**Kick-off: small automatic antenna tracker**

We supply builders of video ground stations for model and survey aircraft. They want a pan-tilt unit that keeps a directional antenna pointed at the aircraft. They will bolt it into their own kits and sell it on, so it has to fit the antennas, tripods and leads they already use. We plan 500 a year at a factory cost of no more than 250 euros.

**Pointing**
- Aircraft circle the station, so pan must be endless. Tilt runs from 10° below the horizon to 90° above.
- No-load speeds: pan 150°/s, tilt 300°/s.
- Antenna with its receiver: up to 300 g together, centre of mass up to 25 mm in front of the mounting face.

**Size**
- Base footprint within 55 x 85 mm.
- No taller than 175 mm at any tilt, and no heavier than 500 g, both without the antenna.

**Fits**
- Antennas have two M3 screws, 25.4 or 19 mm apart, and between them a connector 9.3 mm across.
- Tripod thread 1/4-20 (ISO 1222).
- Three-cell battery, 12 V, on an XT30 plug; 20 W continuous at most.
- A video receiver rides with the antenna. It needs 12 V at 0.4 A through a three-way, 2.54 mm servo plug, and sends video back. No cable may run outside between base and head.
- Serial telemetry in, video out, and a CAN bus that up to ten stations share.

**Use**
- People knock the head. A sideways push of 100 N at the antenna mount must break nothing, and the unit must still know its heading afterwards.
- Outdoors, in full sun and air up to 45 °C, with the odd shower.
- Set up in the field without a computer.
- Customers do their own repairs, so the electronics must come out without disturbing the drives.

Processes and suppliers are open.

The designer's answer:

**What the antenna and a careless hand ask for**

The antenna's weight sets the tilt torque. With the antenna face 33.3 mm from the tilt axis, 300 g acts at 33.3 + 25 = 58.3 mm: 0.3 x 9.81 x 0.0583 = 0.17 N m. Pan carries no weight moment, only inertia: 0.3 kg at 52 mm is 0.0008 kg m², and reaching 150°/s in 0.1 s takes about 0.02 N m.

The 100 N push is far harder. With the antenna upright its face is 154.5 mm above the floor, so the pan bearings see about 10 N m. With the antenna level, the push acts 27 mm from the pan axis and tries to turn the head with 2.7 N m, far more than a small gearbox bears. Pan therefore needs real bearings and a joint that slips.

**Endless pan with six wires through the middle**

A cable loop is cheaper than a slip ring but ends the turn, so it is out. The servo and the receiver need six wires: ground, 6 V, servo pulse, 12 V, video and video return. A 12.5 mm slip ring capsule carries them at 2 A a ring. Below the spindle it would add its own 16.5 mm to a unit that stands 157 mm at worst, and use up nearly all the height. I put it inside the spindle. A small fork under the drive tray holds its stem still.

The head could sit straight on a gear motor's shaft. But 10 N m in a 3 mm shaft is 10,000 / 2.65 = 3,800 MPa, and the motor would stand where the wires go. So the motor hangs upright in the tail and drives the spindle through gears.

**Spindle and bearings**

Two 17 x 26 x 5 sealed bearings sit 25.4 mm apart, one in the upper housing and one in the tray. The push loads the lower with 100 x 100.9 / 25.4 = 397 N and the upper with 497 N, against a static rating of 1,570 N. A wave washer preloads them with 40 N.

The spindle is turned from 7075-T6. Its 8.5 mm bore passes the head plug, whose diagonal is 8.3 mm. Where the neck's screw holes weaken it, the push gives about 23 MPa, against a yield of some 500. Four M2 screws hold the neck; in a diagonal push the worst one carries about 370 N, or 180 MPa, where A2-70 stainless yields at 450.

**A clutch that slips before the gearbox strips**

A 100 rpm N20 gear motor gives 0.03 N m steadily and 0.12 at stall. A 19-tooth pinion on a 66-tooth wheel, module 0.5, makes that 0.10 and 0.39 N m after losses, and 600 x 19 / 66 = 173°/s unloaded. With 17 and 68 teeth it would be just 150°/s, with nothing left for the shaft seal's drag. The pinion's teeth end 0.5 mm short of the clutch's pressure plate, whose rim they would otherwise touch. A dearer motor would buy torque that pan does not need.

The brass wheel is a loose ring between two friction linings. A disc spring presses them with 80 N, so it slips at 2 x 0.3 x 80 x 0.0126 = 0.6 N m. That is above the drive's 0.39 and puts 0.17 N m on a gearbox that bears 0.25. With the antenna level, 22 N at the mount turns the head away.

A sensor on the motor would lose the heading at every slip. I fix a ring magnet to the spindle itself and read it from the side, 15.4 mm off the axis, because the slip ring occupies the centre. Only the magnet's face is bonded, with elastic silicone, so that warm aluminium cannot burst the ring.

**Tilt: a robot servo between two plates**

A tilt motor in the base would need a shaft through the bore that the wires fill. A two-sided hobby servo on the head gives 0.4 N m steadily against the 0.17 needed, at a hobby price. It stands upright between two 3.5 mm cage plates, with its shaft at the top.

A single arm on the servo horn would be lighter, but the push would put 100 x 0.0333 = 3.3 N m into the servo's output alone. I use two 4 mm arms, with a small bearing on the servo's back. One arm drawing and one cage plate drawing each serve both sides.

The antenna plate has both M3 hole pairs and a 10 mm bore that passes the connector.

**Milled, not moulded**

At 500 a year, a mould or die at, say, 10,000 euros adds 20 euros a unit in the first year, for each piece. So the housing, shell, cover, tray, neck, cage plates, arms and antenna plate are milled from 6061-T6, and the black and grey ones are anodised. Steel would weigh nearly three times as much. Milling asks for rounded inside corners, 4.2 mm in the base's rooms, and few clampings. The fork and pressure plate are laser-cut from 1 mm stainless sheet. The gears are turned and hobbed.

**Power, panel and wires**

The main board stands behind the rear cover, with the display, two keys, XT30, video, telemetry and CAN on its outer side. A converter makes 6 V for the servo, whose resettable fuse holds 1.1 A; its steady torque needs some 2 x 0.4 / 1.2 = 0.7. With a converter of 90% efficiency, continuous draw is 6 x 1.1 / 0.9 = 7.3 W for the servo, 12 x 0.1 = 1.2 for pan, 12 x 0.4 = 4.8 for the receiver and 6 x 0.25 / 0.9 = 1.7 for logic: 15 W. Stalling both drives draws about 23 W briefly.

The head's wires leave the neck through a channel at its rear and hang in a drip loop. Inside, the three leads to the board are looped, so that the panel comes out 25 mm before they are unplugged.

**Keeping a shower out**

A shaft seal sits above the upper bearing, and a silicone bung closes the neck's bore, above the spindle's, round the wires. The neck's well drains to the rear. Water that still gets in runs to a sump with a 2 mm drain.

**Order of assembly and service**

Seal, washer and pinion bearing go into the housing from below, then the finished spindle, then the tray with the motor, on its dowels. The sensor's board slides onto the tray from the front, and the fork's two screws reach up through the tray into nuts on the board and hold both. Neck, servo cage and antenna bracket follow, then the shell. The cover with its board goes on last, so four screws and three plugs free both.

Screwed down from above, the sensor's board would come out only with the tray. Held from below, it needs the cover and shell off and the fork's screws out. It then leaves through an opening of 25 x 4 mm in the housing's front, which a tongue on the shell closes.

**Check against the brief**

- Endless pan: met. Tilt from -10° to 90°: met, with 100° of the servo's 180°, but only the controller limits it; there are no hard stops.
- No-load speeds: tilt is to be tested, since the servo's rating is just 300°/s, with nothing in hand for the voltage lost in fuse, rings and wires; if it falls short, a faster servo is needed. Pan is to be tested too: its motor's rating gives 173°/s, so the shaft seal's drag may take 0.39 x (1 - 150 / 173) = 0.05 N m before pan falls below 150. At its full steady torque pan falls to about 130°/s.
- Antenna of 300 g: met, 0.17 against 0.4 N m.
- Footprint: met, 48 x 75.5 mm. Height: met, 157 mm at about 69° of tilt.
- Mass: my budget was 390 g, and adding up the pieces gives nearer 445 g. Under 500 either way; to be weighed.
- Tripod, XT30 and receiver plug: met. Antenna: its screws and connector fit the plate, but at 90° of tilt only 10 mm is free between the plate and the cage's top standoff, so the connector with its lead is to be tested; if it fouls, the arms must be longer. No outside cable between base and head: met.
- 20 W continuous: met, 15 W.
- Push of 100 N: missed in tilt, the rest to be tested. Bearings, spindle and neck screws hold; the servo's output, the idler bearing and the shell's 2 mm floor round the tripod boss are in doubt: their stresses have to be worked out, and the floor thickened if it would yield. Tilt has no clutch: with the antenna upright, 100 N from front or rear puts 3.3 N m on a servo that stalls at 1.2, and may strip its gears. Between horn and arm it needs a sprung detent that lets go before they do, at a torque to be tested, and catches in one position only.
- Heading kept after a knock: met, since the magnet turns with the spindle.
- Air at 45 °C: to be tested. If both drives stayed stalled, a reverse-polarity diode would make about 1 W and reach 156 °C against its limit of 150. A P-channel MOSFET of 0.03 ohm does its work instead: at 23 / 12 = 1.9 A it makes 1.9 x 1.9 x 0.03 = 0.1 W. A small part on a board warms by some 50 K per watt or more, so 0.9 W less brings it to about 156 - 0.9 x 50 = 111 °C. Full sun adds to that. The board round it would be near 105, and OLED displays seldom bear more than 85, so the controller must also cut a stalled servo, which it doesn't yet.
- Shower: to be tested. The pan spindle is sealed, but the servo, the idler bearing, the panel's sockets and keys, and the joint round the shell's tongue, close in front of the sensor's board, are not. They need gaskets or covers, and the boards a protective lacquer.
- Telemetry, video and CAN: sockets fitted, a bus of ten still to be tested. One weak spot: a CAN plug also fits the telemetry header, and each other station then feeds 3.3 V / 620 ohm = 5 mA into a pin that bears 25, so five others can overload it. One of the two needs a socket that the other's plug doesn't fit.
- Set-up without a computer: display and keys are there for it; the menus are to be tested.
- Electronics out without touching the drives: met. The angle sensor's board, 24 mm wide and 3 high with its nuts, passes the opening of 25 x 4, while tray, motor and spindle stay in place.
- Cost: not costed, so the 250 euros aren't shown to be kept; quotes for 500 a year must be added up before release. The hobby servo, N20 motor, shared arm and cage plate, laser-cut sheet and lack of moulds serve it.

**Open points**

The model that follows still lacks the tilt detent, distinct sockets for CAN and telemetry, a cut-off for a stalled servo, and the gaskets or covers and lacquer against a shower, and all of these hold up its release. The detent's spring, the torque at which it lets go and the room for it between horn and arm have to be worked out.

design.py (build123d, millimetres) builds the pieces and their assembly, and ends with product, the parts list, where each made piece names the folder of its shop programs. Its other words: bodies: what moves as one, the first standing still; joins: how the copies of a body hold; joints: a tree, each at 0 in the pose drawn; couples: gears, screws, belts and cables; cables: drawn only; order: each copy with the way it comes from, and how far; show: about six seconds of the product at work; yearly: how many are made in a year; spec: the ratings, loads, sizes and flows of such a product; drives: what moves each axis; tools: tool points with their payload. Part 1 of 2:

FILE: design.py
"""Mini antenna tracker: an endless pan axis in a milled base, and a servo that tilts the antenna bracket."""

import math

from build123d import *


# Metric threads: pitch, tap drill and clearance drill
PITCH = {1.6: 0.35, 2: 0.4, 2.5: 0.45, 3: 0.5}
TAP_DRILL = {2: 1.6, 2.5: 2.05, 3: 2.5}
CLEAR = {1.6: 1.8, 2: 2.2, 2.5: 2.7, 3: 3.2}
DRILL_PAST = 1.5  # the tap drill goes this much deeper than the thread
DRILL_POINT = 140
LEAD_IN = 0.3

# Base: its housing and shell share one origin, on the pan axis at the floor
BASE_R = 24
TAIL = 46  # pan axis to the rear cover
SEAM_Z = 32.7
DECK_Z = 57
TOP_Z = 64
BLEND_R = 4  # between the round top and the deck
TOP_CHAMFER = 0.5
DECK_CHAMFER = 1
DECK_CHAMFER_Y = 18  # where it starts
KIDNEY_R, KIDNEY_W, KIDNEY_ARC = 16.4, 8.4, 45  # pitch radius, width, angle between the ends' centres
KIDNEY_DEPTH, KIDNEY_FLOOR_R, KIDNEY_CHAMFER = 5.5, 1.5, 0.8
SHELL_SCREW_R, SHELL_SCREW_ANGLE, SHELL_SCREW_Y = 20.8, -14.5, 30.7
NOTCH_W, NOTCH_H = 6.6, 2.2
HATCH_W, HATCH_H, HATCH_PLAY = 25, 4, 0.1  # the sensor board's way out at the front, closed by a tongue on the shell
WALL = 2.5
FLOOR = 3.2
SUMP_R, SUMP_END, SUMP_FLOOR, DRAIN_D, DRAIN_Y = 16.5, 42, 2, 2, 33  # water that gets in runs out here
CAVITY_CORNER = 4.2
SCREW_BOSS_R = 2.7
SHELL_DOWEL_Y = 25.7
DOWEL_D, DOWEL_L = 2.5, 6  # ISO 2338
DOWEL_TIGHT, DOWEL_SLIP, DOWEL_DRILL, DOWEL_DEPTH = 2.48, 2.6, 2.3, 3.8  # reamed holes
LEDGE_X, LEDGE_Y, LEDGE_H = 16.5, 23, 7.5  # corner ledges that take the cover's screws
LAND = [(BASE_R, 10), (15.5, 10), (11.5, 16), (11.5, 27), (BASE_R, 37.6)]  # carries the tray
CEILING_Z, CHAMBER_Z = 45.6, 50.5  # over the pinion, and over the clutch
CHAMBER_Y, BAY_Y = 15, 28  # the bridge between the clutch's chamber and the board's bay holds the pinion's bearing
TRIPOD_Y, TRIPOD_BOSS_D, TRIPOD_BOSS_H = 7, 15, 8.5
BUSH_D, BUSH_PITCH = 9.525, 25.4 / 16  # 3/8-16 UNC
TRIPOD_D, TRIPOD_PITCH = 6.35, 25.4 / 20  # 1/4-20 UNC tripod thread, ISO 1222
BUSH_L, BUSH_FLANGE_D, BUSH_FLANGE_H, BUSH_SINK = 8, 11, 1, 0.3  # sunk, so that the shell seats on the tripod

# Rear cover
COVER_T, PAD_T, PAD_W = 3, 5.5, 7.5
FOOT_PAD_H, TOP_PAD_H, PAD_CORNER = 7, 9, 2
COVER_SCREW_X, COVER_SCREW_INSET, COVER_HOLE_D, COVER_CBORE_D, COVER_CBORE_H = 20.2, 3.7, 2.9, 5, 2.7
POST_D, POST_H, POST_X, POST_ZS = 5.6, 6, 18.5, (22.5, 45.5)
DISPLAY_Z, OPENING, OPENING_R = 42, (24, 13), 1.6
WINDOW, WINDOW_T, WINDOW_R, WINDOW_GAP = (28, 17), 1.5, 2.5, 0.2
KEY_X, KEY_Z, KEY_HOLE_D = 17, 34.5, 4.2  # beside the display, away from the plugs
SOCKET_Z, SOCKET_GAP, SOCKET_CORNER = 15.5, 0.5, 1.1
SOCKET_NOTCH_D = 2.2  # takes the rib that keys a servo plug

# Pan spindle: one 6803-2RS bearing in the housing and one in the tray, preloaded with 40 N by a wave washer
LIP_D, LIP_T = 19.2, 1
SEAL_OD, SEAL_W = 23, 3
BRG_ID, BRG_OD, BRG_W, BRG_RING, BRG_BALL = 17, 26, 5, 1.45, 2.4
WAVE_OD, WAVE_ID, WAVE_T, WAVE_H = 25.6, 21.4, 0.3, 1.4  # as fitted; it is 3.2 high when free
SHOULDER_Z, LOWER_BRG_Z = 57.5, 25.7
UPPER_BRG_Z = SHOULDER_Z - WAVE_H - BRG_W
JOURNAL_D, ABUTMENT_D = BRG_ID - 0.01, 18.8  # h5; the shoulders for the inner rings, the lower of which centres the magnet with play
SPINDLE_Z, SPINDLE_BORE = 25.2, 8.5  # the head's two plugs pass this bore
NOSE = (0.4, 0.8)  # lead-in for the seal: depth and length
PILOT_D, PILOT_H, PILOT_PLAY = 10.1, 1.5, 0.1

# Slip clutch: the wheel lies between two linings and slips at 0.6 N m, over the drive's 0.39 and under the 0.87 N m that strips the gearbox
WHEEL_Z, WHEEL_FACE = 39, 3.5
SEAT_D, SEAT_PLAY, NUT_PITCH, THREAD_L, FLATS = 20, 0.04, 1, 7.5, 18.6  # wheel seat, M20 x 1 thread, and flats that key the pressure plate
LINING_OD, LINING_T, CLUTCH_PLAY, FLANGE_T = 30, 0.5, 0.2, 1.2
PRESSURE_D, SHEET_T = 32, 1
DISC_OD, DISC_ID, DISC_T, DISC_H = 31.7, 20.4, 0.4, 0.6  # as fitted, with 80 N: 1.1 high when free, so the nut goes half a turn past touching
SPRING_PRESS = 0.2  # disc spring and wave washer are drawn so far into what they press on
NUT_AF, NUT_T = 24, 3
FLANGE_Z = WHEEL_Z - LINING_T - FLANGE_T
PRESSURE_Z = WHEEL_Z + WHEEL_FACE + LINING_T
NUT_Z = PRESSURE_Z + SHEET_T + DISC_H
MAGNET_OD, MAGNET_ID, MAGNET_T = 25, 19, 4  # on the spindle, so that a slip loses no heading
RELIEF_D, RELIEF_W = 18, 2  # groove under the flange: it takes spare adhesive, so that the magnet's bore stays free of the warm spindle

# Pan drive: 19 teeth drive 66, module 0.5; the wheel is placed half a tooth round, so that they mesh
MODULE, WHEEL_TEETH, PINION_TEETH, BACKLASH = 0.5, 66, 19, 0.06  # each gear gives that much backlash
MOTOR_Y = MODULE * (WHEEL_TEETH + PINION_TEETH) / 2
PINION_Z, PINION_HUB_D, PINION_HUB_L, PINION_FACE, SET_SCREW_L = 34.6, 7, 3.9, 4, 2.5  # the teeth end short of the pressure plate
PINION_JOURNAL_L, PINION_SEAT_DEPTH = 5.8, 3  # its upper end runs in a bearing of its own
MOTOR_W, MOTOR_H, MOTOR_GEARS, MOTOR_CAN, MOTOR_TAG = 12, 10, 9, 15, 2  # N20 gear motor
MOTOR_SHAFT_D, MOTOR_FLAT, MOTOR_SHAFT_L, MOTOR_BOSS_D, MOTOR_SCREWS = 3, 2.5, 10, 4, 9
TRAY_T, TRAY_BOSS_H, TRAY_HOLE_D, TRAY_DOWEL_D, MOTOR_WEB = 2.5, 5.7, 23.5, 2.54, 1.5
TRAY_Z = SEAM_Z - TRAY_T
MOTOR_Z = SEAM_Z - MOTOR_WEB
TRAY_BOSS_R = 15
TRAY_FRONT = [(11, -17.8, 3), (TRAY_BOSS_R, -12, 4)]
TRAY_REAR = [(TRAY_BOSS_R, 2, 5.5), (20.7, 9.5, 2), (20.7, 15.5, 2), (17.5, 20, 4), (17.5, 28.5, 3)]
TRAY_SCREW_HALF, TRAY_DOWEL = [(17.5, 13), (14.5, 25)], (15.5, 19)

# Slip ring: its capsule turns with the spindle, inside it, and a fork under the tray holds its stem by two flats
RING_D, RING_L, RING_PLAY, RING_SCREW_Z, RING_SCREW_L = 12.5, 16.5, 0.1, 32, 3
STEM_D, STEM_L, STEM_FLATS, FORK_PLAY = 5, 6, 4.2, 0.3
FORK_HALF = [(11.5, -18.4, 2.8), (11.5, -12.6, 3), (5, -4, 3), (5, 3.5, 1)]
FORK_Z = TRAY_Z - TRAY_BOSS_H - SHEET_T

# Boards
BOARD_T, BOARD_HALF_W, BOARD_ZS, BOARD_GAP = 1.6, 21, (4, 54), 0.5
BOARD_Y = TAIL - POST_H
SENSOR_Y, SENSOR_T = -15.4, 2  # the board's origin is its chip, which lies beside the magnet, level with its middle
SENSOR_HALF, SENSOR_SCREW = [(4.8, -5, 1.5), (12, -1.7, 1.5), (12, 2.4, 1.5)], (8.5, -0.2)
SENSOR_WIRE_Y = -3.7  # row of wire holes
SENSOR_NUT_D, SENSOR_NUT_L, SENSOR_NUT_FLANGE_D, SENSOR_NUT_FLANGE_T = 3.2, 1.8, 4.4, 1  # the shank ends short of the tray
OLED_W, OLED_Z, OLED_LIFT, OLED_PIN_Z = 27, 39.7, 2.5, 51.7  # 0.96 inch module
BUTTON_H, BUTTON_TRAVEL = 9.5, 0.25
# The user's plugs, an XT30 and servo plugs 14 long, stand 7.5 mm or more out of the cover, where fingers hold them
PIN_PITCH, PIN_W, PIN_H = 2.54, 0.64, 8.5  # pin header for servo plugs
SERIES = {"PH": (2, 3.9, 4.5, 6), "ZH": (1.5, 3, 3.5, 4.5), "XT30": (5, 5.2, 5.2, 10.7),  # pitch, width beyond the pins, depth, height
          "pins": (PIN_PITCH, PIN_PITCH, PIN_PITCH, PIN_PITCH)}
SUPPLY_HOLE_D = 1.8  # for the pins of the XT30
PLUG_HEAD, PLUG_GRIP = 2, 0.04  # a mated JST plug: height over its socket, friction fit
PANEL_SOCKETS = {"supply": ("XT30", 2, -14.9), "video": ("pins", 2, -5), "telemetry": ("pins", 4, 5), "CAN": ("pins", 3, 16.2)}  # series, ways, x
INNER_SOCKETS, INNER_SOCKET_Z = {"head": ("PH", 6, -10.7), "motor": ("PH", 2, 2), "sensor": ("ZH", 6, 12)}, 27

# Neck
TILT_Y, TILT_Z = 6, 121.2
ELEVATION = 5
NECK_W, NECK_Z, NECK_H, NECK_CHAMFER = 21, 65.8, 21, 1
NECK_OUTLINE = [(-8.3, 0, 0), (12.6, 0, 1.5), (17.8, 10.5, 4), (17.8, NECK_H, 2.5), (-8.3, NECK_H, 2.5)]  # y, height, radius
NECK_RECESS = [(-5.3, 2.4, 2.1), (10.8, 2.4, 2.1), (15.4, 11.3, 2.1), (15.4, 14.4, 2.1), (10.8, 14.4, 2.5), (9.3, 18.6, 2.1),
               (2.7, 18.6, 2.1), (1.2, 14.4, 2.5), (-5.3, 14.4, 2.1)]
RECESS_DEPTH, RECESS_CHAMFER = 3, 0.5
NECK_WELL_D, NECK_WELL_DEPTH = 13, 9.3
NECK_SCREW_R, NECK_CBORE_D = 6.5, 4.2
CHANNEL_W = 5  # way out for the wires; it is as deep as the well, and drains it
BUNG_SQUEEZE, BUNG_L, BUNG_HEAD_D, BUNG_HEAD_H = 0.2, 3, 9, 2  # seals the bore round the wires

# Servo cage, measured from the tilt axis
CAGE_T, CAGE_HALF_W, CAGE_TOP, CAGE_CORNER = 3.5, 12.2, 11.7, 2.5
FOOT_X, FOOT_Y, FOOT_R = 8.2, -37.7, 3.2
ARCH_Y = -34.7
LUG_T, LUG_R, LUG_BLEND, LUG_ROOT_R = 1.7, 2.4, 4.5, 0.5
TOP_LUG_Y, SIDE_LUG = 14.7, (15.4, -19.6)
CAGE_WINDOW, CAGE_WINDOW_R, SERVO_MID = (17, 40), 2.6, -11
CAGE_HOLES, CAGE_HOLE_D = (18.7, 40.6), 2.4
STANDOFF_D, STANDOFF_THREAD = 4, 5.5
SERVO_W, SERVO_L, SERVO_LAND_H, SERVO_FACE = 24, 45, 2.9, 13.8  # the face is measured from the servo's middle
SERVO_PINS = [(0, -19.6, 2), (-2.6, -17.1, 1)]  # ends of two gear pins in its cover: place and diameter
SERVO_THREAD = 6  # depth of the M2 threads at its corners
SPLINE_D, SPLINE_TEETH, SPLINE_END = 5.9, 25, 16.8  # 25-tooth servo spline
HORN_D, HORN_T, HORN_HUB_D, HORN_HUB_H, HORN_PCD = 20, 2.2, 8.9, 1.5, 14
IDLER_ID, IDLER_OD, IDLER_W, IDLER_FLANGE_D, IDLER_FLANGE_T, IDLER_BALL = 5, 9, 3, 10.2, 0.6, 1.3  # MF95ZZ, also over the pinion
IDLER_SEAT_D, IDLER_DRILL, SMALL_JOURNAL_D = 9.03, 8.7, IDLER_ID - 0.01  # reamed, with room for retaining compound; g6
IDLER_COLLAR_D, IDLER_SINK, IDLER_FLOAT = 6.2, 0.6, 0.3  # the bearing floats that far each way on its bush
SERVO_SOCKET_AT, SERVO_PLAY = (4, -29), 0.2  # the socket is in its rear face: across and up

# Antenna bracket, measured from the tilt axis
BRACKET_GAP, BRACKET_H, REACH = 33, 21.5, 33.3
ARM_T, ARM_BEVEL = 4, 2
ARM_SLOT_W, ARM_SLOT_L, ARM_SLOT_R = 3.1, 3.7, 7.2
ARM_POCKET, ARM_POCKET_AT, ARM_POCKET_R, ARM_POCKET_DEPTH, ARM_POCKET_CHAMFER = (16, 5), (-17.9, 6.8), 2.2, 2, 0.5
ARM_HOLE_X, ARM_HOLE_D, ARM_CSK_D = -23.7, 3, 6
ARM_SCREW_Y, ARM_NOTCH_W = 7.3, 6
POCKET_FLOOR_R = 1  # in the arms and in the antenna plate
PLATE_T = 6.2
LOBE_TOP, LOBE_HALF_TOP, LOBE_HALF_ROOT = 13, 2.1, 4.4
PLATE_BORE, PLATE_CBORE, PLATE_CBORE_DEPTH, PLATE_CHAMFER = 10, 13, 3.5, 0.5
PLATE_HOLE_X, PLATE_HOLE_Y, PLATE_HOLE_EDGE = 12.7, 9.5, 0.2  # clear for M3; the nuts bear on the flat back
PLATE_SLOT, PLATE_SLOT_AT, PLATE_SLOT_DEPTH, PLATE_SLOT_CHAMFER = (7, 3), (11.1, 3.8), 4.2, 0.4

# Head lead: a three-way servo plug in its shroud, 2.54 mm pitch
HEAD_PLUG_AT, HEAD_PLUG_DROOP = (4.7, 48.5, 102.9), 44
HEAD_PLUG, SHROUD, SHROUD_Z = (7.9, 2.6, 14), (10.5, 3.8, 15.5), 3.7
WIRE_D, WIRE_PITCH = 1.1, 1.2
GRIP_X, GRIP_L, GRIP_WALL = -4, 5, 0.3  # the lead is pinched in this sleeve between servo and rear standoff

ON = (Align.CENTER, Align.CENTER, Align.MIN)
UNDER = (Align.CENTER, Align.CENTER, Align.MAX)


def both_sides(*points):
    return [(side * x, y) for x, y in points for side in (1, -1)]


def around(radius, count, start):
    return [(radius * math.cos(a), radius * math.sin(a)) for a in (math.radians(start + 360 * k / count) for k in range(count))]


FRONT_SCREWS = both_sides(*around(SHELL_SCREW_R, 1, SHELL_SCREW_ANGLE))
SHELL_SCREWS = FRONT_SCREWS + both_sides((SHELL_SCREW_R, SHELL_SCREW_Y))
SHELL_DOWELS = both_sides((SHELL_SCREW_R, SHELL_DOWEL_Y))
TRAY_SCREWS, TRAY_DOWELS = both_sides(*TRAY_SCREW_HALF), both_sides(TRAY_DOWEL)
MOTOR_HOLES = both_sides((MOTOR_SCREWS / 2, MOTOR_Y))
SENSOR_SCREWS = both_sides((SENSOR_SCREW[0], SENSOR_Y + SENSOR_SCREW[1]))  # the fork's screws, which also hold the board from below
LOW_COVER_SCREWS = both_sides((COVER_SCREW_X, COVER_SCREW_INSET))
HIGH_COVER_SCREWS = both_sides((COVER_SCREW_X, DECK_Z - COVER_SCREW_INSET))
POSTS = both_sides(*[(POST_X, z) for z in POST_ZS])
KEYS = both_sides((KEY_X, KEY_Z))
SUPPLY_PINS = [(PANEL_SOCKETS["supply"][2] + side * SERIES["XT30"][0] / 2, SOCKET_Z) for side in (1, -1)]
NECK_SCREWS = around(NECK_SCREW_R, 4, 45)
SERVO_CORNERS = both_sides(*[(CAGE_HOLES[0] / 2, SERVO_MID + side * CAGE_HOLES[1] / 2) for side in (1, -1)])
FEET, LUGS = both_sides((FOOT_X, FOOT_Y)), [(0, TOP_LUG_Y), *both_sides(SIDE_LUG)]
NECK_CROSS_HOLES = [(TILT_Y + y, TILT_Z + z - NECK_Z) for y, z in FEET]
HORN_SCREWS = around(HORN_PCD / 2, 4, 45)
ARM_SCREWS = [(PLATE_T / 2 - REACH, side * ARM_SCREW_Y) for side in (1, -1)]
PLATE_HOLES = both_sides((PLATE_HOLE_X, 0)) + [(0, PLATE_HOLE_Y), (0, -PLATE_HOLE_Y)]
THREAD_DEPTH = {"shell": 5.5, "tray": 6.5, "cover": 6.5, "post": 5.5, "neck": 6.5, "plate": 7}


# Shapes that several pieces use

def outline(corners):
    """A polygon through (x, y, radius), each corner rounded by its own radius."""
    with BuildSketch() as sketch:
        Polygon(*[c[:2] for c in corners], align=None)
        for x, y, radius in corners:
            if radius:
                fillet(sketch.vertices().sort_by_distance((x, y, 0))[0], radius)
    face = sketch.faces()[0]
    return Sketch([face if face.normal_at().Z > 0 else -face])


def symmetric(half):
    """The outline whose right half runs through these corners, from the bottom up."""
    return outline(half + [(-x, y, radius) for x, y, radius in reversed(half)])


def d_shape(radius, length):
    with BuildSketch() as sketch:
        with BuildLine():
            ThreePointArc((-radius, 0), (0, -radius), (radius, 0))
            Polyline((radius, 0), (radius, length), (-radius, length), (-radius, 0))
        make_face()
    return sketch.sketch


def milled(room):
    """The room with its inside corners rounded for the cutter."""
    return offset(offset(room, -CAVITY_CORNER, mode=Mode.PRIVATE), CAVITY_CORNER, mode=Mode.PRIVATE)


def turned(profile):
    """A solid of revolution about z through (radius, z)."""
    with BuildPart() as part:
        with BuildSketch(Plane.XZ):
            Polygon(*profile, align=None)
        revolve(axis=Axis.Z)
    return part.part


def ring_profile(bore, outside, length, edge=0.2):
    r, big = bore / 2, outside / 2
    return [(r + edge, 0), (big - edge, 0), (big, edge), (big, length - edge), (big - edge, length), (r + edge, length), (r, length - edge), (r, edge)]


def blind_hole(d, depth, drill):
    """A tapped or reamed hole that runs down from the origin and ends in the point of its drill."""
    end = depth + DRILL_PAST
    tip = end + drill / 2 / math.tan(math.radians(DRILL_POINT / 2))
    return turned([(0, 0), (d / 2, 0), (d / 2, -depth), (drill / 2, -depth), (drill / 2, -end), (0, -tip)])


def tapped(size, depth):
    return blind_hole(size, depth, TAP_DRILL[size])


def dowel_hole(d):
    return blind_hole(d, DOWEL_DEPTH, DOWEL_DRILL)


def from_below(z):
    return Location((0, 0, z), (180, 0, 0))


def at(points, place=Location()):
    """The place, shifted to each (x, y)."""
    return [Pos(x, y) * place for x, y in points]


def from_rear(points):
    """Places on the base's rear face, at each (x, z), with z pointing out."""
    return [Location((x, TAIL, z), (-90, 0, 0)) for x, z in points]


def gear(teeth):
    """Involute teeth of 20 degrees pressure angle, one of them on +x."""
    pitch = MODULE * teeth / 2
    base, root, tip = pitch * math.cos(math.radians(20)), pitch - 1.25 * MODULE, pitch + MODULE
    involute = lambda r: math.tan(math.acos(min(base / r, 1))) - math.acos(min(base / r, 1))
    half = lambda r: (math.pi * MODULE / 2 - BACKLASH) / (2 * pitch) + involute(pitch) - involute(r)
    point = lambda r, k, side: (r * math.cos(2 * math.pi * k / teeth + side * half(r)), r * math.sin(2 * math.pi * k / teeth + side * half(r)))
    edges = []
    for k in range(teeth):
        edges += [Edge.make_three_point_arc(*[point(r, k, -1) for r in (root, pitch, tip)]),
                  Edge.make_line(point(tip, k, -1), point(tip, k, 1)),
                  Edge.make_three_point_arc(*[point(r, k, 1) for r in (tip, pitch, root)]),
                  Edge.make_line(point(root, k, 1), point(root, k + 1, -1))]
    return Face(Wire(edges))


def spline():
    tips, roots = around(SPLINE_D / 2, SPLINE_TEETH, 0), around(SPLINE_D / 2 - 0.25, SPLINE_TEETH, 180 / SPLINE_TEETH)
    return Face(Wire.make_polygon([p for pair in zip(tips, roots) for p in pair]))


def socket_size(series, ways):
    pitch, ends, depth, height = SERIES[series]
    return (ways - 1) * pitch + ends, depth, height


def cavity(*solid_areas):
    """The room inside the base's walls, open to the rear, less the screw bosses and the given areas of the right half."""
    with BuildSketch() as room:
        add(d_shape(BASE_R - WALL, TAIL + 3 * CAVITY_CORNER))
        with Locations(*FRONT_SCREWS):
            Circle(SCREW_BOSS_R, mode=Mode.SUBTRACT)
        for area in solid_areas:
            add(area, mode=Mode.SUBTRACT)
            mirror(area, Plane.YZ, mode=Mode.SUBTRACT)
    return room.sketch


def area(x0, y0, x1, y1):
    return outline([(x0, y0, 0), (x1, y0, 0), (x1, y1, 0), (x0, y1, 0)])


def housing_rooms():
    """Gear room, clutch chamber, board bay and its crown between the ledges: (outline, from this height, to this)."""
    land, far = outline([(x, y, 0) for x, y in LAND]), 2 * TAIL
    front, rear, ledge = area(0, -far, far, BAY_Y), area(0, CHAMBER_Y, far, far), area(LEDGE_X, 0, far, far)
    return [(milled(cavity(land)), SEAM_Z, CEILING_Z), (milled(cavity(land, rear)), CEILING_Z, CHAMBER_Z),
            (milled(cavity(land, front)), CEILING_Z, DECK_Z - LEDGE_H), (milled(cavity(land, front, ledge)), DECK_Z - LEDGE_H, DECK_Z - WALL)]


def shell_rooms():
    """The room over the ledges, the one between them, and the sump: (outline, height of the floor)."""
    x, y0, y1 = SHELL_SCREW_R - SCREW_BOSS_R, SHELL_DOWEL_Y - SCREW_BOSS_R, SHELL_SCREW_Y + SCREW_BOSS_R
    boss = outline([(x, y0, SCREW_BOSS_R), (BASE_R, y0, 0), (BASE_R, y1, 0), (x, y1, SCREW_BOSS_R)])
    return [(milled(cavity(boss)), LEDGE_H), (milled(cavity(area(LEDGE_X, LEDGE_Y, BASE_R, 2 * TAIL))), FLOOR), (milled(d_shape(SUMP_R, SUMP_END)), SUMP_FLOOR)]


# Made pieces: base

def make_upper_housing():
    with BuildPart() as housing:
        with BuildSketch(Plane.XY.offset(SEAM_Z)):
            add(d_shape(BASE_R, TAIL))
        extrude(amount=TOP_Z - SEAM_Z)
        with BuildSketch(Plane.XZ):  # the deck, blended into the round top
            add(outline([(BASE_R, DECK_Z, BLEND_R), (2 * TAIL, DECK_Z, 0), (2 * TAIL, TOP_Z + 1, 0), (BASE_R, TOP_Z + 1, 0)]))
        revolve(axis=Axis.Z, revolution_arc=180, mode=Mode.SUBTRACT)
        add(turned([(BASE_R - TOP_CHAMFER - 1, TOP_Z + 1), (BASE_R + 1, TOP_Z - TOP_CHAMFER - 1), (BASE_R + 1, TOP_Z + 1)]), mode=Mode.SUBTRACT)
        with Locations(*[(x, y, DECK_Z - DECK_CHAMFER - 0.5) for x, y in both_sides((BASE_R + 0.5, DECK_CHAMFER_Y))]):
            Cone(0, DECK_CHAMFER + 1, DECK_CHAMFER + 1, align=ON, mode=Mode.SUBTRACT)
        with BuildSketch(Plane.XZ.offset(-DECK_CHAMFER_Y)):
            with Locations(*both_sides((BASE_R + 0.5, DECK_Z - DECK_CHAMFER - 0.5))):
                Polygon((0, 0), (DECK_CHAMFER + 1, DECK_CHAMFER + 1), (-DECK_CHAMFER - 1, DECK_CHAMFER + 1), align=None)
        extrude(amount=-TAIL, mode=Mode.SUBTRACT)

        with BuildSketch(Plane.XY.offset(TOP_Z)):  # four kidney pockets
            with PolarLocations(0, 4):
                SlotArc(CenterArc((0, 0), KIDNEY_R, 45 - KIDNEY_ARC / 2, KIDNEY_ARC, mode=Mode.PRIVATE), KIDNEY_W)
        extrude(amount=-KIDNEY_DEPTH, mode=Mode.SUBTRACT)
        fillet(housing.edges().filter_by_position(Axis.Z, TOP_Z - KIDNEY_DEPTH - 0.01, TOP_Z - KIDNEY_DEPTH + 0.01)
               .filter_by(lambda e: math.hypot(e.center().X, e.center().Y) < BASE_R - 1), KIDNEY_FLOOR_R)
        chamfer([e for w in housing.faces().sort_by(Axis.Z)[-1].inner_wires() for e in w.edges()], KIDNEY_CHAMFER)

        for room, start, ceiling in housing_rooms():
            with BuildSketch(Plane.XY.offset(start)):
                add(room)
            extrude(amount=ceiling - start, mode=Mode.SUBTRACT)
        with Locations((0, -BASE_R, SEAM_Z)):  # way out for the sensor's board
            Box(HATCH_W, BASE_R, HATCH_H, align=ON, mode=Mode.SUBTRACT)
        add(turned([(0, CHAMBER_Z), (BRG_OD / 2 + LEAD_IN, CHAMBER_Z), (BRG_OD / 2, CHAMBER_Z + LEAD_IN), (BRG_OD / 2, SHOULDER_Z),  # H7 seat of the upper bearing
                    (SEAL_OD / 2 + LEAD_IN, SHOULDER_Z), (SEAL_OD / 2, SHOULDER_Z + LEAD_IN), (SEAL_OD / 2, TOP_Z - LIP_T),  # H8 seat of the seal
                    (LIP_D / 2, TOP_Z - LIP_T), (LIP_D / 2, TOP_Z - TOP_CHAMFER), (LIP_D / 2 + TOP_CHAMFER, TOP_Z), (0, TOP_Z)]), mode=Mode.SUBTRACT)
        for places, hole in ((at(SHELL_SCREWS, from_below(SEAM_Z)), tapped(3, THREAD_DEPTH["shell"])),
                             (at(TRAY_SCREWS, from_below(SEAM_Z)), tapped(2.5, THREAD_DEPTH["tray"])),
                             (at(SHELL_DOWELS + TRAY_DOWELS, from_below(SEAM_Z)), dowel_hole(DOWEL_TIGHT)),
                             (at([(0, MOTOR_Y)], from_below(CEILING_Z)), blind_hole(IDLER_SEAT_D, PINION_SEAT_DEPTH, IDLER_DRILL)),
                             (from_rear(HIGH_COVER_SCREWS), tapped(2.5, THREAD_DEPTH["cover"]))):
            with Locations(*places):
                add(hole, mode=Mode.SUBTRACT)
    return housing.part


def make_lower_shell():
    with BuildPart() as shell:
        with BuildSketch():
            add(d_shape(BASE_R, TAIL))
        extrude(amount=SEAM_Z)
        for room, floor in shell_rooms():
            with BuildSketch(Plane.XY.offset(floor)):
                add(room)
            extrude(amount=SEAM_Z, mode=Mode.SUBTRACT)
        with BuildSketch(Plane.XY.offset(SEAM_Z)):  # the tongue that closes the sensor board's way out
            Circle(BASE_R)
            Circle(BASE_R - WALL, mode=Mode.SUBTRACT)
            with Locations((0, -BASE_R)):
                Rectangle(HATCH_W - 2 * HATCH_PLAY, BASE_R, mode=Mode.INTERSECT)
        extrude(amount=HATCH_H - HATCH_PLAY)
        with Locations((0, TRIPOD_Y)):
            Cylinder(TRIPOD_BOSS_D / 2, TRIPOD_BOSS_H, align=ON)
            Cylinder(BUSH_D / 2, TRIPOD_BOSS_H, align=ON, mode=Mode.SUBTRACT)
            Cylinder(BUSH_FLANGE_D / 2 + 0.25, BUSH_FLANGE_H + BUSH_SINK, align=ON, mode=Mode.SUBTRACT)
        with Locations((0, DRAIN_Y)):
            Cylinder(DRAIN_D / 2, SUMP_FLOOR, align=ON, mode=Mode.SUBTRACT)
        with BuildSketch():  # open notches for the screw heads
            for x, y in SHELL_SCREWS:
                out = Vector(x, min(y, 0)).normalized()
                SlotCenterPoint(Vector(x, y) + out * NOTCH_W / 2, (x, y), NOTCH_W)
        extrude(amount=NOTCH_H, mode=Mode.SUBTRACT)
        with Locations(*SHELL_SCREWS):
            Cylinder(CLEAR[3] / 2, SEAM_Z, align=ON, mode=Mode.SUBTRACT)
        with Locations(*at(SHELL_DOWELS, Pos(Z=SEAM_Z))):
            add(dowel_hole(DOWEL_SLIP), mode=Mode.SUBTRACT)
        with Locations(*from_rear(LOW_COVER_SCREWS)):
            add(tapped(2.5, THREAD_DEPTH["cover"]), mode=Mode.SUBTRACT)
    return shell.part


def cover_field():
    """The cross between the cover's corner pads, running out past its edges."""
    x, low, high, past = BASE_R - PAD_W, FOOT_PAD_H, DECK_Z - TOP_PAD_H, 3 * BLEND_R
    return symmetric([(x, -past, 0), (x, low, PAD_CORNER), (BASE_R + past, low, 0), (BASE_R + past, high, 0), (x, high, PAD_CORNER), (x, DECK_Z + past, 0)])


def make_rear_cover():
    """Its inner face lies on z = 0, y is up, and x runs against the product's."""
    with BuildPart() as cover:
        with BuildSketch():
            add(symmetric([(BASE_R, 0, 0), (BASE_R, DECK_Z - DECK_CHAMFER, 0), (BASE_R - DECK_CHAMFER, DECK_Z, 0)]))
        extrude(amount=PAD_T)
        with BuildPart(mode=Mode.SUBTRACT) as field:  # leaves four blended pads that guard the display and the plugs
            with BuildSketch(Plane.XY.offset(COVER_T)):
                add(cover_field())
            extrude(amount=2 * BLEND_R)
            fillet(field.edges().group_by(Axis.Z)[0], BLEND_R)
        with Locations(*POSTS):  # they carry the board and guide the cover in between the walls
            Cylinder(POST_D / 2, POST_H, align=UNDER)
        with Locations(*at(POSTS, from_below(-POST_H))):
            add(tapped(2, THREAD_DEPTH["post"]), mode=Mode.SUBTRACT)
        with Locations(*at(LOW_COVER_SCREWS + HIGH_COVER_SCREWS, Pos(Z=PAD_T))):
            CounterBoreHole(COVER_HOLE_D / 2, COVER_CBORE_D / 2, COVER_CBORE_H, PAD_T)
        with BuildSketch():  # openings for display, keys and sockets
            with Locations((0, DISPLAY_Z)):
                RectangleRounded(*OPENING, OPENING_R)
            with Locations(*KEYS):
                Circle(KEY_HOLE_D / 2)
            for series, ways, x in PANEL_SOCKETS.values():
                width, depth, _ = socket_size(series, ways)
                with Locations((-x, SOCKET_Z)):
                    RectangleRounded(width + 2 * SOCKET_GAP, depth + 2 * SOCKET_GAP, SOCKET_CORNER)
                    if series == "pins":
                        with Locations(((PIN_PITCH - width) / 2, depth / 2 + SOCKET_GAP)):
                            Circle(SOCKET_NOTCH_D / 2)
        extrude(amount=COVER_T, mode=Mode.SUBTRACT)
        with BuildSketch(Plane.XY.offset(COVER_T - WINDOW_T)):
            with Locations((0, DISPLAY_Z)):
                RectangleRounded(WINDOW[0] + 2 * WINDOW_GAP, WINDOW[1] + 2 * WINDOW_GAP, WINDOW_R + WINDOW_GAP)
        extrude(amount=PAD_T, mode=Mode.SUBTRACT)
    return cover.part


def make_display_window():
    with BuildPart() as window:
        with BuildSketch():
            RectangleRounded(*WINDOW, WINDOW_R)
        extrude(amount=WINDOW_T)
    return window.part


def tray_boss():
    with BuildSketch() as boss:
        add(symmetric(TRAY_FRONT + [(TRAY_BOSS_R, 0, 0)]))
        Circle(TRAY_BOSS_R)
    return boss.sketch


def make_drive_tray():
    """The plate stands on z = 0, and the boss of the lower bearing hangs under it."""
    shoulder = LOWER_BRG_Z - TRAY_Z
    with BuildPart() as tray:
        with BuildSketch():
            add(symmetric(TRAY_FRONT + TRAY_REAR))
        extrude(amount=TRAY_T)
        extrude(tray_boss(), amount=-TRAY_BOSS_H)
        with BuildSketch():  # seat of the gearbox, with relieved corners
            with Locations((0, MOTOR_Y)):
                Rectangle(MOTOR_W + 0.1, MOTOR_H + 0.1)
                with GridLocations(MOTOR_W - 1.2, MOTOR_H - 1.2, 2, 2):
                    Circle(1.1)
        extrude(amount=TRAY_T - MOTOR_WEB, mode=Mode.SUBTRACT)
        add(turned([(0, -TRAY_BOSS_H), (TRAY_HOLE_D / 2, -TRAY_BOSS_H), (TRAY_HOLE_D / 2, shoulder), (BRG_OD / 2, shoulder),  # H7 seat of the lower bearing
                    (BRG_OD / 2, TRAY_T - LEAD_IN), (BRG_OD / 2 + LEAD_IN, TRAY_T), (0, TRAY_T)]), mode=Mode.SUBTRACT)
        for points, d in (([(0, MOTOR_Y)], MOTOR_BOSS_D + 0.2), (MOTOR_HOLES, CLEAR[1.6]), (TRAY_SCREWS, CLEAR[2.5]), (TRAY_DOWELS, TRAY_DOWEL_D), (SENSOR_SCREWS, CLEAR[2])):
            with Locations(*at(points, Pos(Z=TRAY_T))):
                Cylinder(d / 2, TRAY_T + TRAY_BOSS_H, align=UNDER, mode=Mode.SUBTRACT)
    return tray.part


def make_slip_ring_fork():
    with BuildPart() as fork:
        with BuildSketch():
            add(symmetric(FORK_HALF))
            with Locations((0, STEM_D)):
                RectangleRounded(STEM_FLATS + FORK_PLAY, 3 * STEM_D + 1, 0.8, mode=Mode.SUBTRACT)
            with Locations(*SENSOR_SCREWS):
                Circle(CLEAR[2] / 2, mode=Mode.SUBTRACT)
        extrude(amount=SHEET_T)
    return fork.part


def make_pinion():
    top = PINION_HUB_L + PINION_FACE
    with BuildPart() as pinion:
        Cylinder(PINION_HUB_D / 2, PINION_HUB_L, align=ON)
        with BuildSketch(Plane.XY.offset(PINION_HUB_L)):
            add(gear(PINION_TEETH))
        extrude(amount=PINION_FACE)
        with Locations((0, 0, top)):
            Cylinder(SMALL_JOURNAL_D / 2, PINION_JOURNAL_L, align=ON)
        chamfer(pinion.edges().sort_by(Axis.Z)[-1], LEAD_IN)
        Cylinder(MOTOR_SHAFT_D / 2, top + PINION_JOURNAL_L, align=ON, mode=Mode.SUBTRACT)
        with Locations(Plane.YZ.shift_origin((0, 0, PINION_HUB_L / 2))):  # M2 set screw
            Cylinder(1, PINION_HUB_D, align=ON, mode=Mode.SUBTRACT)
    return pinion.part


def make_main_board():
    """Seen from inside the base, y up; its corners clear the ledges."""
    tab, low, high = LEDGE_X - BOARD_GAP, LEDGE_H + BOARD_GAP, DECK_Z - LEDGE_H - BOARD_GAP
    with BuildPart() as board:
        with BuildSketch():
            add(symmetric([(tab, BOARD_ZS[0], 1), (tab, low, 1), (BOARD_HALF_W, low, 1), (BOARD_HALF_W, high, 1), (tab, high, 1), (tab, BOARD_ZS[1], 1)]))
            with Locations(*POSTS):
                Circle(CLEAR[2] / 2, mode=Mode.SUBTRACT)
            with Locations(*SUPPLY_PINS):
                Circle(SUPPLY_HOLE_D / 2, mode=Mode.SUBTRACT)
        extrude(amount=BOARD_T)
    return board.part


def make_sensor_board():
    with BuildPart() as board:
        with BuildSketch():
            add(symmetric(SENSOR_HALF))
            with Locations(*both_sides(SENSOR_SCREW)):
                Circle((SENSOR_NUT_D + 0.1) / 2, mode=Mode.SUBTRACT)
        extrude(amount=SENSOR_T)
    return board.part


# Made pieces: column

def spindle_profile():
    """(diameter, z) of the outside: from the lower end up to the flange, and from the upper end down to it."""
    lower, flange, upper, neck = (z - SPINDLE_Z for z in (LOWER_BRG_Z + BRG_W, FLANGE_Z, UPPER_BRG_Z, NECK_Z))
    seat, pilot, top, face = SEAT_D - SEAT_PLAY, PILOT_D - PILOT_PLAY, neck + PILOT_H, flange + FLANGE_T
    return ([(JOURNAL_D - 2 * LEAD_IN, 0), (JOURNAL_D, LEAD_IN), (JOURNAL_D, lower), (ABUTMENT_D, lower), (ABUTMENT_D, flange), (LINING_OD, flange)],
            [(pilot - 2 * LEAD_IN, top), (pilot, top - LEAD_IN), (pilot, neck), (JOURNAL_D - 2 * NOSE[0], neck), (JOURNAL_D, neck - NOSE[1]), (JOURNAL_D, upper),
             (ABUTMENT_D, upper), (seat, upper - (seat - ABUTMENT_D) / 2), (seat, face), (LINING_OD, face)])


def make_spindle():
    (lower, upper), top, seat = spindle_profile(), NECK_Z + PILOT_H - SPINDLE_Z, (RING_D + RING_PLAY) / 2
    with BuildPart() as spindle:
        add(turned([(seat + LEAD_IN, 0), *[(d / 2, z) for d, z in lower + upper[::-1]], (SPINDLE_BORE / 2, top), (SPINDLE_BORE / 2, RING_L), (seat, RING_L), (seat, LEAD_IN)]))
        with BuildSketch(Plane.XY.offset(FLANGE_Z - SPINDLE_Z)):
            Circle(SEAT_D / 2)
            Circle(RELIEF_D / 2, mode=Mode.SUBTRACT)
        extrude(amount=-RELIEF_W, mode=Mode.SUBTRACT)
        with Locations(*both_sides(((FLATS + SEAT_D) / 2, 0))), Locations((0, 0, WHEEL_Z + WHEEL_FACE - SPINDLE_Z)):
            Box(SEAT_D, SEAT_D, top, align=ON, mode=Mode.SUBTRACT)
        with Locations(Plane.YZ.shift_origin((0, 0, RING_SCREW_Z - SPINDLE_Z))):  # M2 set screw of the slip ring
            Cylinder(1, ABUTMENT_D, align=ON, mode=Mode.SUBTRACT)
        with Locations(*at(NECK_SCREWS, Pos(Z=top - PILOT_H))):
            add(tapped(2, THREAD_DEPTH["neck"]), mode=Mode.SUBTRACT)
    return spindle.part


def make_pan_wheel():
    with BuildPart() as wheel:
        with BuildSketch():
            add(gear(WHEEL_TEETH))
            Circle(SEAT_D / 2, mode=Mode.SUBTRACT)
        extrude(amount=WHEEL_FACE)
        chamfer(wheel.edges().filter_by(GeomType.CIRCLE).filter_by(lambda e: e.is_closed), LEAD_IN)
    return wheel.part


def make_pressure_plate():
    """Keyed on the spindle's flats, it keeps the slipping wheel from turning the nut."""
    with BuildPart() as plate:
        Cylinder(PRESSURE_D / 2, SHEET_T, align=ON)
        with BuildSketch():
            Circle((SEAT_D + CLUTCH_PLAY) / 2)
            Rectangle(FLATS + CLUTCH_PLAY, PRESSURE_D, mode=Mode.INTERSECT)
        extrude(amount=SHEET_T, mode=Mode.SUBTRACT)
    return plate.part


def neck_well():
    """Room for the screws and the wires, with a channel that is open to the rear"""
    x, y = NECK_SCREWS[0]
    with BuildSketch() as well:
        Circle(NECK_WELL_D / 2)
        with Locations((0, y), (0, -y)):
            SlotCenterToCenter(2 * x, NECK_CBORE_D)
        Rectangle(CHANNEL_W, BASE_R, align=(Align.CENTER, Align.MIN))
    return well.sketch


def make_neck():
    with BuildPart() as neck:
        with BuildSketch(Plane.YZ):
            add(outline(NECK_OUTLINE))
        extrude(amount=NECK_W / 2, both=True)
        chamfer(neck.faces().filter_by(Axis.X).edges(), NECK_CHAMFER)
        for side in (1, -1):
            with BuildSketch(Plane.YZ.offset(side * NECK_W / 2)):
                add(outline(NECK_RECESS))
            extrude(amount=-side * RECESS_DEPTH, mode=Mode.SUBTRACT)
        chamfer([e for face in neck.faces().filter_by(Axis.X) for w in face.inner_wires() for e in w.edges()], RECESS_CHAMFER)
        with BuildSketch(Plane.YZ):  # M3, for the cage
            with Locations(*NECK_CROSS_HOLES):
                Circle(1.5)
        extrude(amount=NECK_W, both=True, mode=Mode.SUBTRACT)
        with BuildSketch(Plane.XY.offset(NECK_H)):
            add(neck_well())
        extrude(amount=-NECK_WELL_DEPTH, mode=Mode.SUBTRACT)
        floor = NECK_H - NECK_WELL_DEPTH
        add(turned([(0, 0), (PILOT_D / 2, 0), (PILOT_D / 2, PILOT_H + 0.2), (SPINDLE_BORE / 2, PILOT_H + 0.2), (SPINDLE_BORE / 2, floor - LEAD_IN),
                    (SPINDLE_BORE / 2 + LEAD_IN, floor), (0, floor)]), mode=Mode.SUBTRACT)
        with Locations(*NECK_SCREWS):
            Cylinder(CLEAR[2] / 2, NECK_H, align=ON, mode=Mode.SUBTRACT)
    return neck.part


def cage_outline(lugs):
    foot, sole, (lug_x, lug_y) = FOOT_X + FOOT_R, FOOT_Y - FOOT_R, SIDE_LUG
    root, tip = LUG_R + 0.95, LUG_R - 0.4
    side = [(CAGE_HALF_W, lug_y - root, LUG_BLEND), (lug_x + LUG_R, lug_y - tip, LUG_R), (lug_x + LUG_R, lug_y + tip, LUG_R), (CAGE_HALF_W, lug_y + root, LUG_BLEND)]
    top = [(root, CAGE_TOP, LUG_BLEND - 0.3), (tip, TOP_LUG_Y + LUG_R, LUG_R)]
    return symmetric([(2.4, ARCH_Y, 4), (FOOT_X - 2, sole, 3), (foot, sole, FOOT_R), (foot, ARCH_Y, 3.2), (CAGE_HALF_W, ARCH_Y + 1.7, 2.5),
                      *side * lugs, (CAGE_HALF_W, CAGE_TOP, CAGE_CORNER), *top * lugs])


def make_cage_plate():
    with BuildPart() as plate:
        extrude(cage_outline(lugs=True), amount=CAGE_T)
        with BuildPart(mode=Mode.SUBTRACT) as step:  # thins the lugs, and leaves a blend at their roots
            with BuildSketch(Plane.XY.offset(LUG_T)):
                Circle(2 * SERVO_L)
                add(cage_outline(lugs=False), mode=Mode.SUBTRACT)
            extrude(amount=CAGE_T)
            fillet(step.faces().sort_by(Axis.Z)[0].inner_wires()[0].edges(), LUG_ROOT_R)
        with BuildSketch():
            with Locations((0, SERVO_MID)):
                RectangleRounded(*CAGE_WINDOW, CAGE_WINDOW_R)
            with Locations(*SERVO_CORNERS):
                Circle(CAGE_HOLE_D / 2)
            with Locations(*FEET):
                Circle(CLEAR[3] / 2)
            with Locations(*LUGS):
                Circle(CLEAR[2.5] / 2)
        extrude(amount=CAGE_T, mode=Mode.SUBTRACT)
    return plate.part


def make_standoff():
    with BuildPart() as standoff:
        Cylinder(STANDOFF_D / 2, NECK_W, align=ON)
        with Locations(Pos(Z=NECK_W), from_below(0)):
            add(tapped(2.5, STANDOFF_THREAD), mode=Mode.SUBTRACT)
    return standoff.part


IDLER_COLLAR_L = BRACKET_GAP / 2 - IDLER_FLANGE_T - IDLER_FLOAT - SERVO_FACE + IDLER_SINK
IDLER_JOURNAL_L = IDLER_W + 2 * IDLER_FLOAT


def make_idler_bush():
    bore, journal, end = CLEAR[3] / 2, SMALL_JOURNAL_D / 2, IDLER_COLLAR_L + IDLER_JOURNAL_L
    with BuildPart() as bush:
        add(turned([(bore, 0), (IDLER_COLLAR_D / 2, 0), (IDLER_COLLAR_D / 2, IDLER_COLLAR_L), (journal, IDLER_COLLAR_L),
                    (journal, end - LEAD_IN), (journal - LEAD_IN, end), (bore, end)]))
    return bush.part


# Made pieces: bracket

def make_arm():
    """The tilt axis is z, the outer face is up, and the antenna's end points to -x."""
    with BuildPart() as arm:
        with BuildSketch():
            add(d_shape(BRACKET_H / 2, REACH), rotation=90)
        extrude(amount=ARM_T)
        chamfer(arm.edges().group_by(Axis.X)[0].sort_by(Axis.Z)[-1], ARM_BEVEL)
        with BuildSketch(Plane.XY.offset(ARM_T)):
            with Locations(*[(ARM_POCKET_AT[0], side * ARM_POCKET_AT[1]) for side in (1, -1)]):
                RectangleRounded(*ARM_POCKET, ARM_POCKET_R)
        extrude(amount=-ARM_POCKET_DEPTH, mode=Mode.SUBTRACT)
        fillet(arm.faces().filter_by(Axis.Z).group_by(Axis.Z)[1].edges(), POCKET_FLOOR_R)
        chamfer([e for w in arm.faces().sort_by(Axis.Z)[-1].inner_wires() for e in w.edges()], ARM_POCKET_CHAMFER)
        with BuildSketch(Plane.XY.offset(ARM_T)):  # seats of the screw heads, open to the front
            for x, y in ARM_SCREWS:
                SlotCenterPoint((x - PLATE_T, y), (x, y), ARM_NOTCH_W)
        extrude(amount=-ARM_BEVEL, mode=Mode.SUBTRACT)
        with BuildSketch():
            Circle(IDLER_SEAT_D / 2)  # goes over the horn's hub, or seats the idler bearing
            with PolarLocations(ARM_SLOT_R, 8):  # for disc horns with holes on 14 or 15 mm
                SlotOverall(ARM_SLOT_L, ARM_SLOT_W)
            with Locations(*ARM_SCREWS):
                Circle(CLEAR[3] / 2)
        extrude(amount=ARM_T, mode=Mode.SUBTRACT)
        with Locations((ARM_HOLE_X, 0, ARM_T)):
            CounterSinkHole(ARM_HOLE_D / 2, ARM_CSK_D / 2, ARM_T, 90)
    return arm.part


def make_antenna_plate():
    """The antenna's face lies on z = 0 and looks up."""
    half, high = BRACKET_GAP / 2, BRACKET_H / 2
    lobe = [(LOBE_HALF_ROOT, high, 2.2), (LOBE_HALF_TOP, LOBE_TOP, 2)]
    with BuildPart() as plate:
        with BuildSketch():
            add(symmetric([*[(x, -y, r) for x, y, r in reversed(lobe)], (half, -high, 0), (half, high, 0), *lobe]))
        extrude(amount=-PLATE_T)
        with BuildSketch():  # four blind slots
            with GridLocations(2 * PLATE_SLOT_AT[0], 2 * PLATE_SLOT_AT[1], 2, 2):
                SlotOverall(*PLATE_SLOT)
        extrude(amount=-PLATE_SLOT_DEPTH, mode=Mode.SUBTRACT)
        fillet(plate.faces().filter_by(Axis.Z).group_by(Axis.Z)[1].edges(), POCKET_FLOOR_R)
        chamfer([e for w in plate.faces().sort_by(Axis.Z)[-1].inner_wires() for e in w.edges()], PLATE_SLOT_CHAMFER)
        add(turned([(0, 0), (PLATE_CBORE / 2 + PLATE_CHAMFER, 0), (PLATE_CBORE / 2, -PLATE_CHAMFER), (PLATE_CBORE / 2, -PLATE_CBORE_DEPTH),
                    (PLATE_BORE / 2, -PLATE_CBORE_DEPTH), (PLATE_BORE / 2, -PLATE_T), (0, -PLATE_T)]), mode=Mode.SUBTRACT)
        with Locations(*PLATE_HOLES):
            CounterSinkHole(CLEAR[3] / 2, CLEAR[3] / 2 + PLATE_HOLE_EDGE, PLATE_T, 90)
        with Locations(*[Location((side * half, y, -PLATE_T / 2), (0, side * 90, 0)) for side in (1, -1) for _, y in ARM_SCREWS]):
            add(tapped(3, THREAD_DEPTH["plate"]), mode=Mode.SUBTRACT)
    return plate.part


# Bought pieces

HEADS = {"cap": {1.6: (3, 1.6, 1.5), 2: (3.8, 2, 1.5), 2.5: (4.5, 2.5, 2), 3: (5.5, 3, 2.5)},  # across, high, key
         "low": {3: (5.5, 2, 2)}, "button": {2: (3.5, 1.3, 1.3), 2.5: (4.7, 1.4, 1.5), 3: (5.7, 1.65, 2)}}


def make_screw(head, d, length, knurls=0):
    across, high, key = HEADS[head][d]
    with BuildPart() as screw:
        Cylinder(d / 2, length, align=UNDER)
        if head == "button":
            with BuildSketch(Plane.XZ):
                with BuildLine():
                    Polyline((0.25 * across, high), (0, high), (0, 0), (across / 2, 0), (across / 2, 0.25))
                    RadiusArc((across / 2, 0.25), (0.25 * across, high), -0.55 * across)
                make_face()
            revolve(axis=Axis.Z)
        else:
            Cylinder(across / 2, high, align=ON)
            chamfer(screw.edges().sort_by(Axis.Z)[-1], 0.1 * d)
        if knurls:
            with Locations((0, 0, high)), PolarLocations(across / 2, knurls):
                Box(0.2, 0.2, 0.7 * high, rotation=(0, 0, 45), align=UNDER, mode=Mode.SUBTRACT)
        with BuildSketch(Plane.XY.offset(high)):
            RegularPolygon(key / 2, 6, major_radius=False)
        extrude(amount=-0.45 * d, mode=Mode.SUBTRACT)
    return screw.part


def make_set_screw(length):
    with BuildPart() as screw:
        Cylinder(1, length, align=UNDER)
        with BuildSketch():
            RegularPolygon(0.45, 6, major_radius=False)
        extrude(amount=-1.2, mode=Mode.SUBTRACT)
    return screw.part


def make_dowel():
    with BuildPart() as dowel:
        Cylinder(DOWEL_D / 2, DOWEL_L, align=ON)
        chamfer(dowel.edges().filter_by(GeomType.CIRCLE), 0.2)
    return dowel.part


def make_disc_spring():
    with BuildPart() as spring:
        add(turned([(DISC_OD / 2, -SPRING_PRESS), (DISC_OD / 2, DISC_T - SPRING_PRESS), (DISC_ID / 2, DISC_H), (DISC_ID / 2, DISC_H - DISC_T)]))
    return spring.part


def make_wave_washer():
    wave = (WAVE_H + SPRING_PRESS - WAVE_T) / 2
    edge = lambda d: Edge.make_spline([(x, y, wave + wave * math.cos(3 * math.atan2(y, x))) for x, y in around(d / 2, 36, 0)], periodic=True)
    with BuildPart() as washer:
        extrude(Face.make_surface_from_curves(edge(WAVE_ID), edge(WAVE_OD)), amount=WAVE_T, dir=(0, 0, 1))
    return washer.part

def make_shaft_seal():
    """Its closed face looks up, and its lip is drawn as it sits on the spindle."""
    lip, rim = JOURNAL_D / 2, SEAL_OD / 2
    with BuildPart() as seal:
        add(turned([(rim - 1, 0), (rim, 0), (rim, SEAL_W - LEAD_IN), (rim - LEAD_IN, SEAL_W), (lip + LEAD_IN, SEAL_W), (lip, 1.2), (lip, 0.8),
                    (lip + 0.6, 0.6), (lip + 1, SEAL_W - 1), (rim - 1, SEAL_W - 1)]))
    return seal.part


def make_spindle_nut():
    with BuildPart() as nut:
        with BuildSketch():
            RegularPolygon(NUT_AF / 2, 6, major_radius=False)
            Circle(SEAT_D / 2, mode=Mode.SUBTRACT)
        extrude(amount=NUT_T)
    return nut.part


def make_sensor_nut():
    """Soldered into the sensor's board, whose top is z = 0."""
    with BuildPart() as nut:
        Cylinder(SENSOR_NUT_D / 2, SENSOR_NUT_L, align=UNDER)
        Cylinder(SENSOR_NUT_FLANGE_D / 2, SENSOR_NUT_FLANGE_T, align=ON)
        Cylinder(1, 4 * SENSOR_NUT_L, mode=Mode.SUBTRACT)
    return nut.part


def make_tripod_bush():
    with BuildPart() as bush:
        Cylinder(BUSH_D / 2, BUSH_L, align=ON)
        Cylinder(BUSH_FLANGE_D / 2, BUSH_FLANGE_H, align=ON)
        Cylinder(TRIPOD_D / 2, BUSH_L, align=ON, mode=Mode.SUBTRACT)
        Box(BUSH_FLANGE_D, 1.2, 0.7, align=ON, mode=Mode.SUBTRACT)
    return bush.part


def ball_track(bore, outside, width, ball):
    """A bearing's balls as one ring"""
    with BuildPart() as track:
        with Locations((0, 0, width / 2)):
            Torus((bore + outside) / 4, ball / 2)
    return track.part


def make_pan_inner_ring():
    with BuildPart() as ring:
        add(turned(ring_profile(BRG_ID, BRG_ID + 2 * BRG_RING, BRG_W)))
        add(ball_track(BRG_ID, BRG_OD, BRG_W, BRG_BALL + 0.06), mode=Mode.SUBTRACT)
    return ring.part


def make_pan_outer_ring():
    """With its balls and its two rubber seals."""
    with BuildPart() as ring:
        add(turned(ring_profile(BRG_OD - 2 * BRG_RING, BRG_OD, BRG_W)))
        with Locations((0, 0, 0.2)):
            add(turned(ring_profile(BRG_ID + 2 * BRG_RING + 0.1, BRG_OD - 1, BRG_W - 0.4)))
        add(ball_track(BRG_ID, BRG_OD, BRG_W, BRG_BALL))
    return ring.part


def make_idler_inner_ring():
    with BuildPart() as ring:
        add(turned(ring_profile(IDLER_ID, IDLER_COLLAR_D, IDLER_W, 0.1)))
        add(ball_track(IDLER_ID, IDLER_OD, IDLER_W, IDLER_BALL + 0.06), mode=Mode.SUBTRACT)
    return ring.part


def make_idler_outer_ring():
    with BuildPart() as ring:
        Cylinder(IDLER_OD / 2, IDLER_W, align=ON)
        Cylinder(IDLER_FLANGE_D / 2, IDLER_FLANGE_T, align=ON)
        Cylinder(IDLER_COLLAR_D / 2 + 0.05, IDLER_W, align=ON, mode=Mode.SUBTRACT)
        add(ball_track(IDLER_ID, IDLER_OD, IDLER_W, IDLER_BALL))
    return ring.part


def make_ring_magnet():
    return turned(ring_profile(MAGNET_ID, MAGNET_OD, MAGNET_T))


def make_pan_motor():
    end = -MOTOR_GEARS - MOTOR_CAN
    with BuildPart() as motor:
        Box(MOTOR_W, MOTOR_H, 1.5, align=UNDER)
        with Locations((0, 0, 1 - MOTOR_GEARS)):
            Box(MOTOR_W, MOTOR_H, 1, align=UNDER)
        with Locations((MOTOR_W / 2 - 1.1, 1.1 - MOTOR_H / 2, -0.5), (1.1 - MOTOR_W / 2, MOTOR_H / 2 - 1.1, -0.5)):
            Cylinder(1, MOTOR_GEARS - 1, align=UNDER)  # posts between the plates
        with Locations((-1.8, -1.8, 0.8 - MOTOR_GEARS)):
            Cylinder(2.9, 3.2, align=ON)  # a middle gear
        Cylinder(MOTOR_BOSS_D / 2, 0.8, align=ON)
        Cylinder(MOTOR_SHAFT_D / 2 + 0.03, 4, mode=Mode.SUBTRACT)
        with Locations(*both_sides((MOTOR_SCREWS / 2, 0))):
            Cylinder(0.8, 4, mode=Mode.SUBTRACT)
        with BuildSketch(Plane.XY.offset(-MOTOR_GEARS)):
            Circle(MOTOR_W / 2)
            Rectangle(MOTOR_W + 1, MOTOR_H, mode=Mode.INTERSECT)
        extrude(amount=-MOTOR_CAN)
        with Locations((0, 0, end)):
            Cylinder(2.5, 1, align=UNDER)
        with Locations((-4, 0, end), (4, 0, end)):
            Box(0.4, 1.8, MOTOR_TAG, align=UNDER)  # terminals
    return motor.part


def make_pan_motor_shaft():
    with BuildPart() as shaft:
        with Locations((0, 0, -4.5)):
            Cylinder(MOTOR_SHAFT_D / 2, MOTOR_SHAFT_L + 4.5, align=ON)
        with Locations((0, MOTOR_FLAT - MOTOR_SHAFT_D / 2, 1)):
            Box(MOTOR_SHAFT_D, MOTOR_SHAFT_D, MOTOR_SHAFT_L, align=(Align.CENTER, Align.MIN, Align.MIN), mode=Mode.SUBTRACT)
        with BuildSketch(Plane.XY.offset(-4.5)):  # the last gear
            Circle(3.3)
            with PolarLocations(3.5, 22):
                Rectangle(0.9, 0.5)
        extrude(amount=2.8)
    return shaft.part


def make_slip_ring_body():
    with BuildPart() as body:
        Cylinder(RING_D / 2, RING_L, align=ON)
        chamfer(body.edges().sort_by(Axis.Z)[-1], LEAD_IN)
        Cylinder(STEM_D / 2 + 0.03, RING_L - 2.5, align=ON, mode=Mode.SUBTRACT)
    return body.part


def make_slip_ring_rotor():
    """The inner part, which here stands still; its stem comes out at z = 0."""
    with BuildPart() as rotor:
        with BuildSketch():
            Circle(STEM_D / 2)
            Rectangle(STEM_FLATS, STEM_D + 1, mode=Mode.INTERSECT)
        extrude(amount=-STEM_L)
        Cylinder(STEM_D / 2, RING_L - 2.55, align=ON)
    return rotor.part


def make_wire_bung():
    """Slit along one side, and drawn stretched over its six wires; its head seats on z = 0."""
    with BuildPart() as bung:
        Cylinder((SPINDLE_BORE + BUNG_SQUEEZE) / 2, BUNG_L, align=UNDER)
        chamfer(bung.edges().sort_by(Axis.Z)[0], 2 * LEAD_IN)
        Cylinder(BUNG_HEAD_D / 2, BUNG_HEAD_H, align=ON)
        with BuildSketch():
            RectangleRounded(3 * WIRE_PITCH, 2 * WIRE_PITCH, WIRE_PITCH / 2)
        extrude(amount=BUNG_L, both=True, mode=Mode.SUBTRACT)
    return bung.part


def make_tube(outside, inside, length):
    with BuildPart() as tube:
        with BuildSketch():
            Circle(outside / 2)
            Circle(inside / 2, mode=Mode.SUBTRACT)
        extrude(amount=length)
    return tube.part


def make_lead_grip():
    """A thin sleeve, stretched flat over three wires."""
    with BuildPart() as grip:
        with BuildSketch():
            SlotOverall(3 * WIRE_PITCH + 2 * GRIP_WALL, WIRE_PITCH + 2 * GRIP_WALL)
            SlotOverall(3 * WIRE_PITCH, WIRE_PITCH, mode=Mode.SUBTRACT)
        extrude(amount=GRIP_L / 2, both=True)
    return grip.part


SERVO_SOCKET = Plane((SERVO_W / 2 - SERIES["ZH"][3], SERVO_SOCKET_AT[1], SERVO_SOCKET_AT[0]), x_dir=(0, 0, 1), z_dir=(1, 0, 0)).location
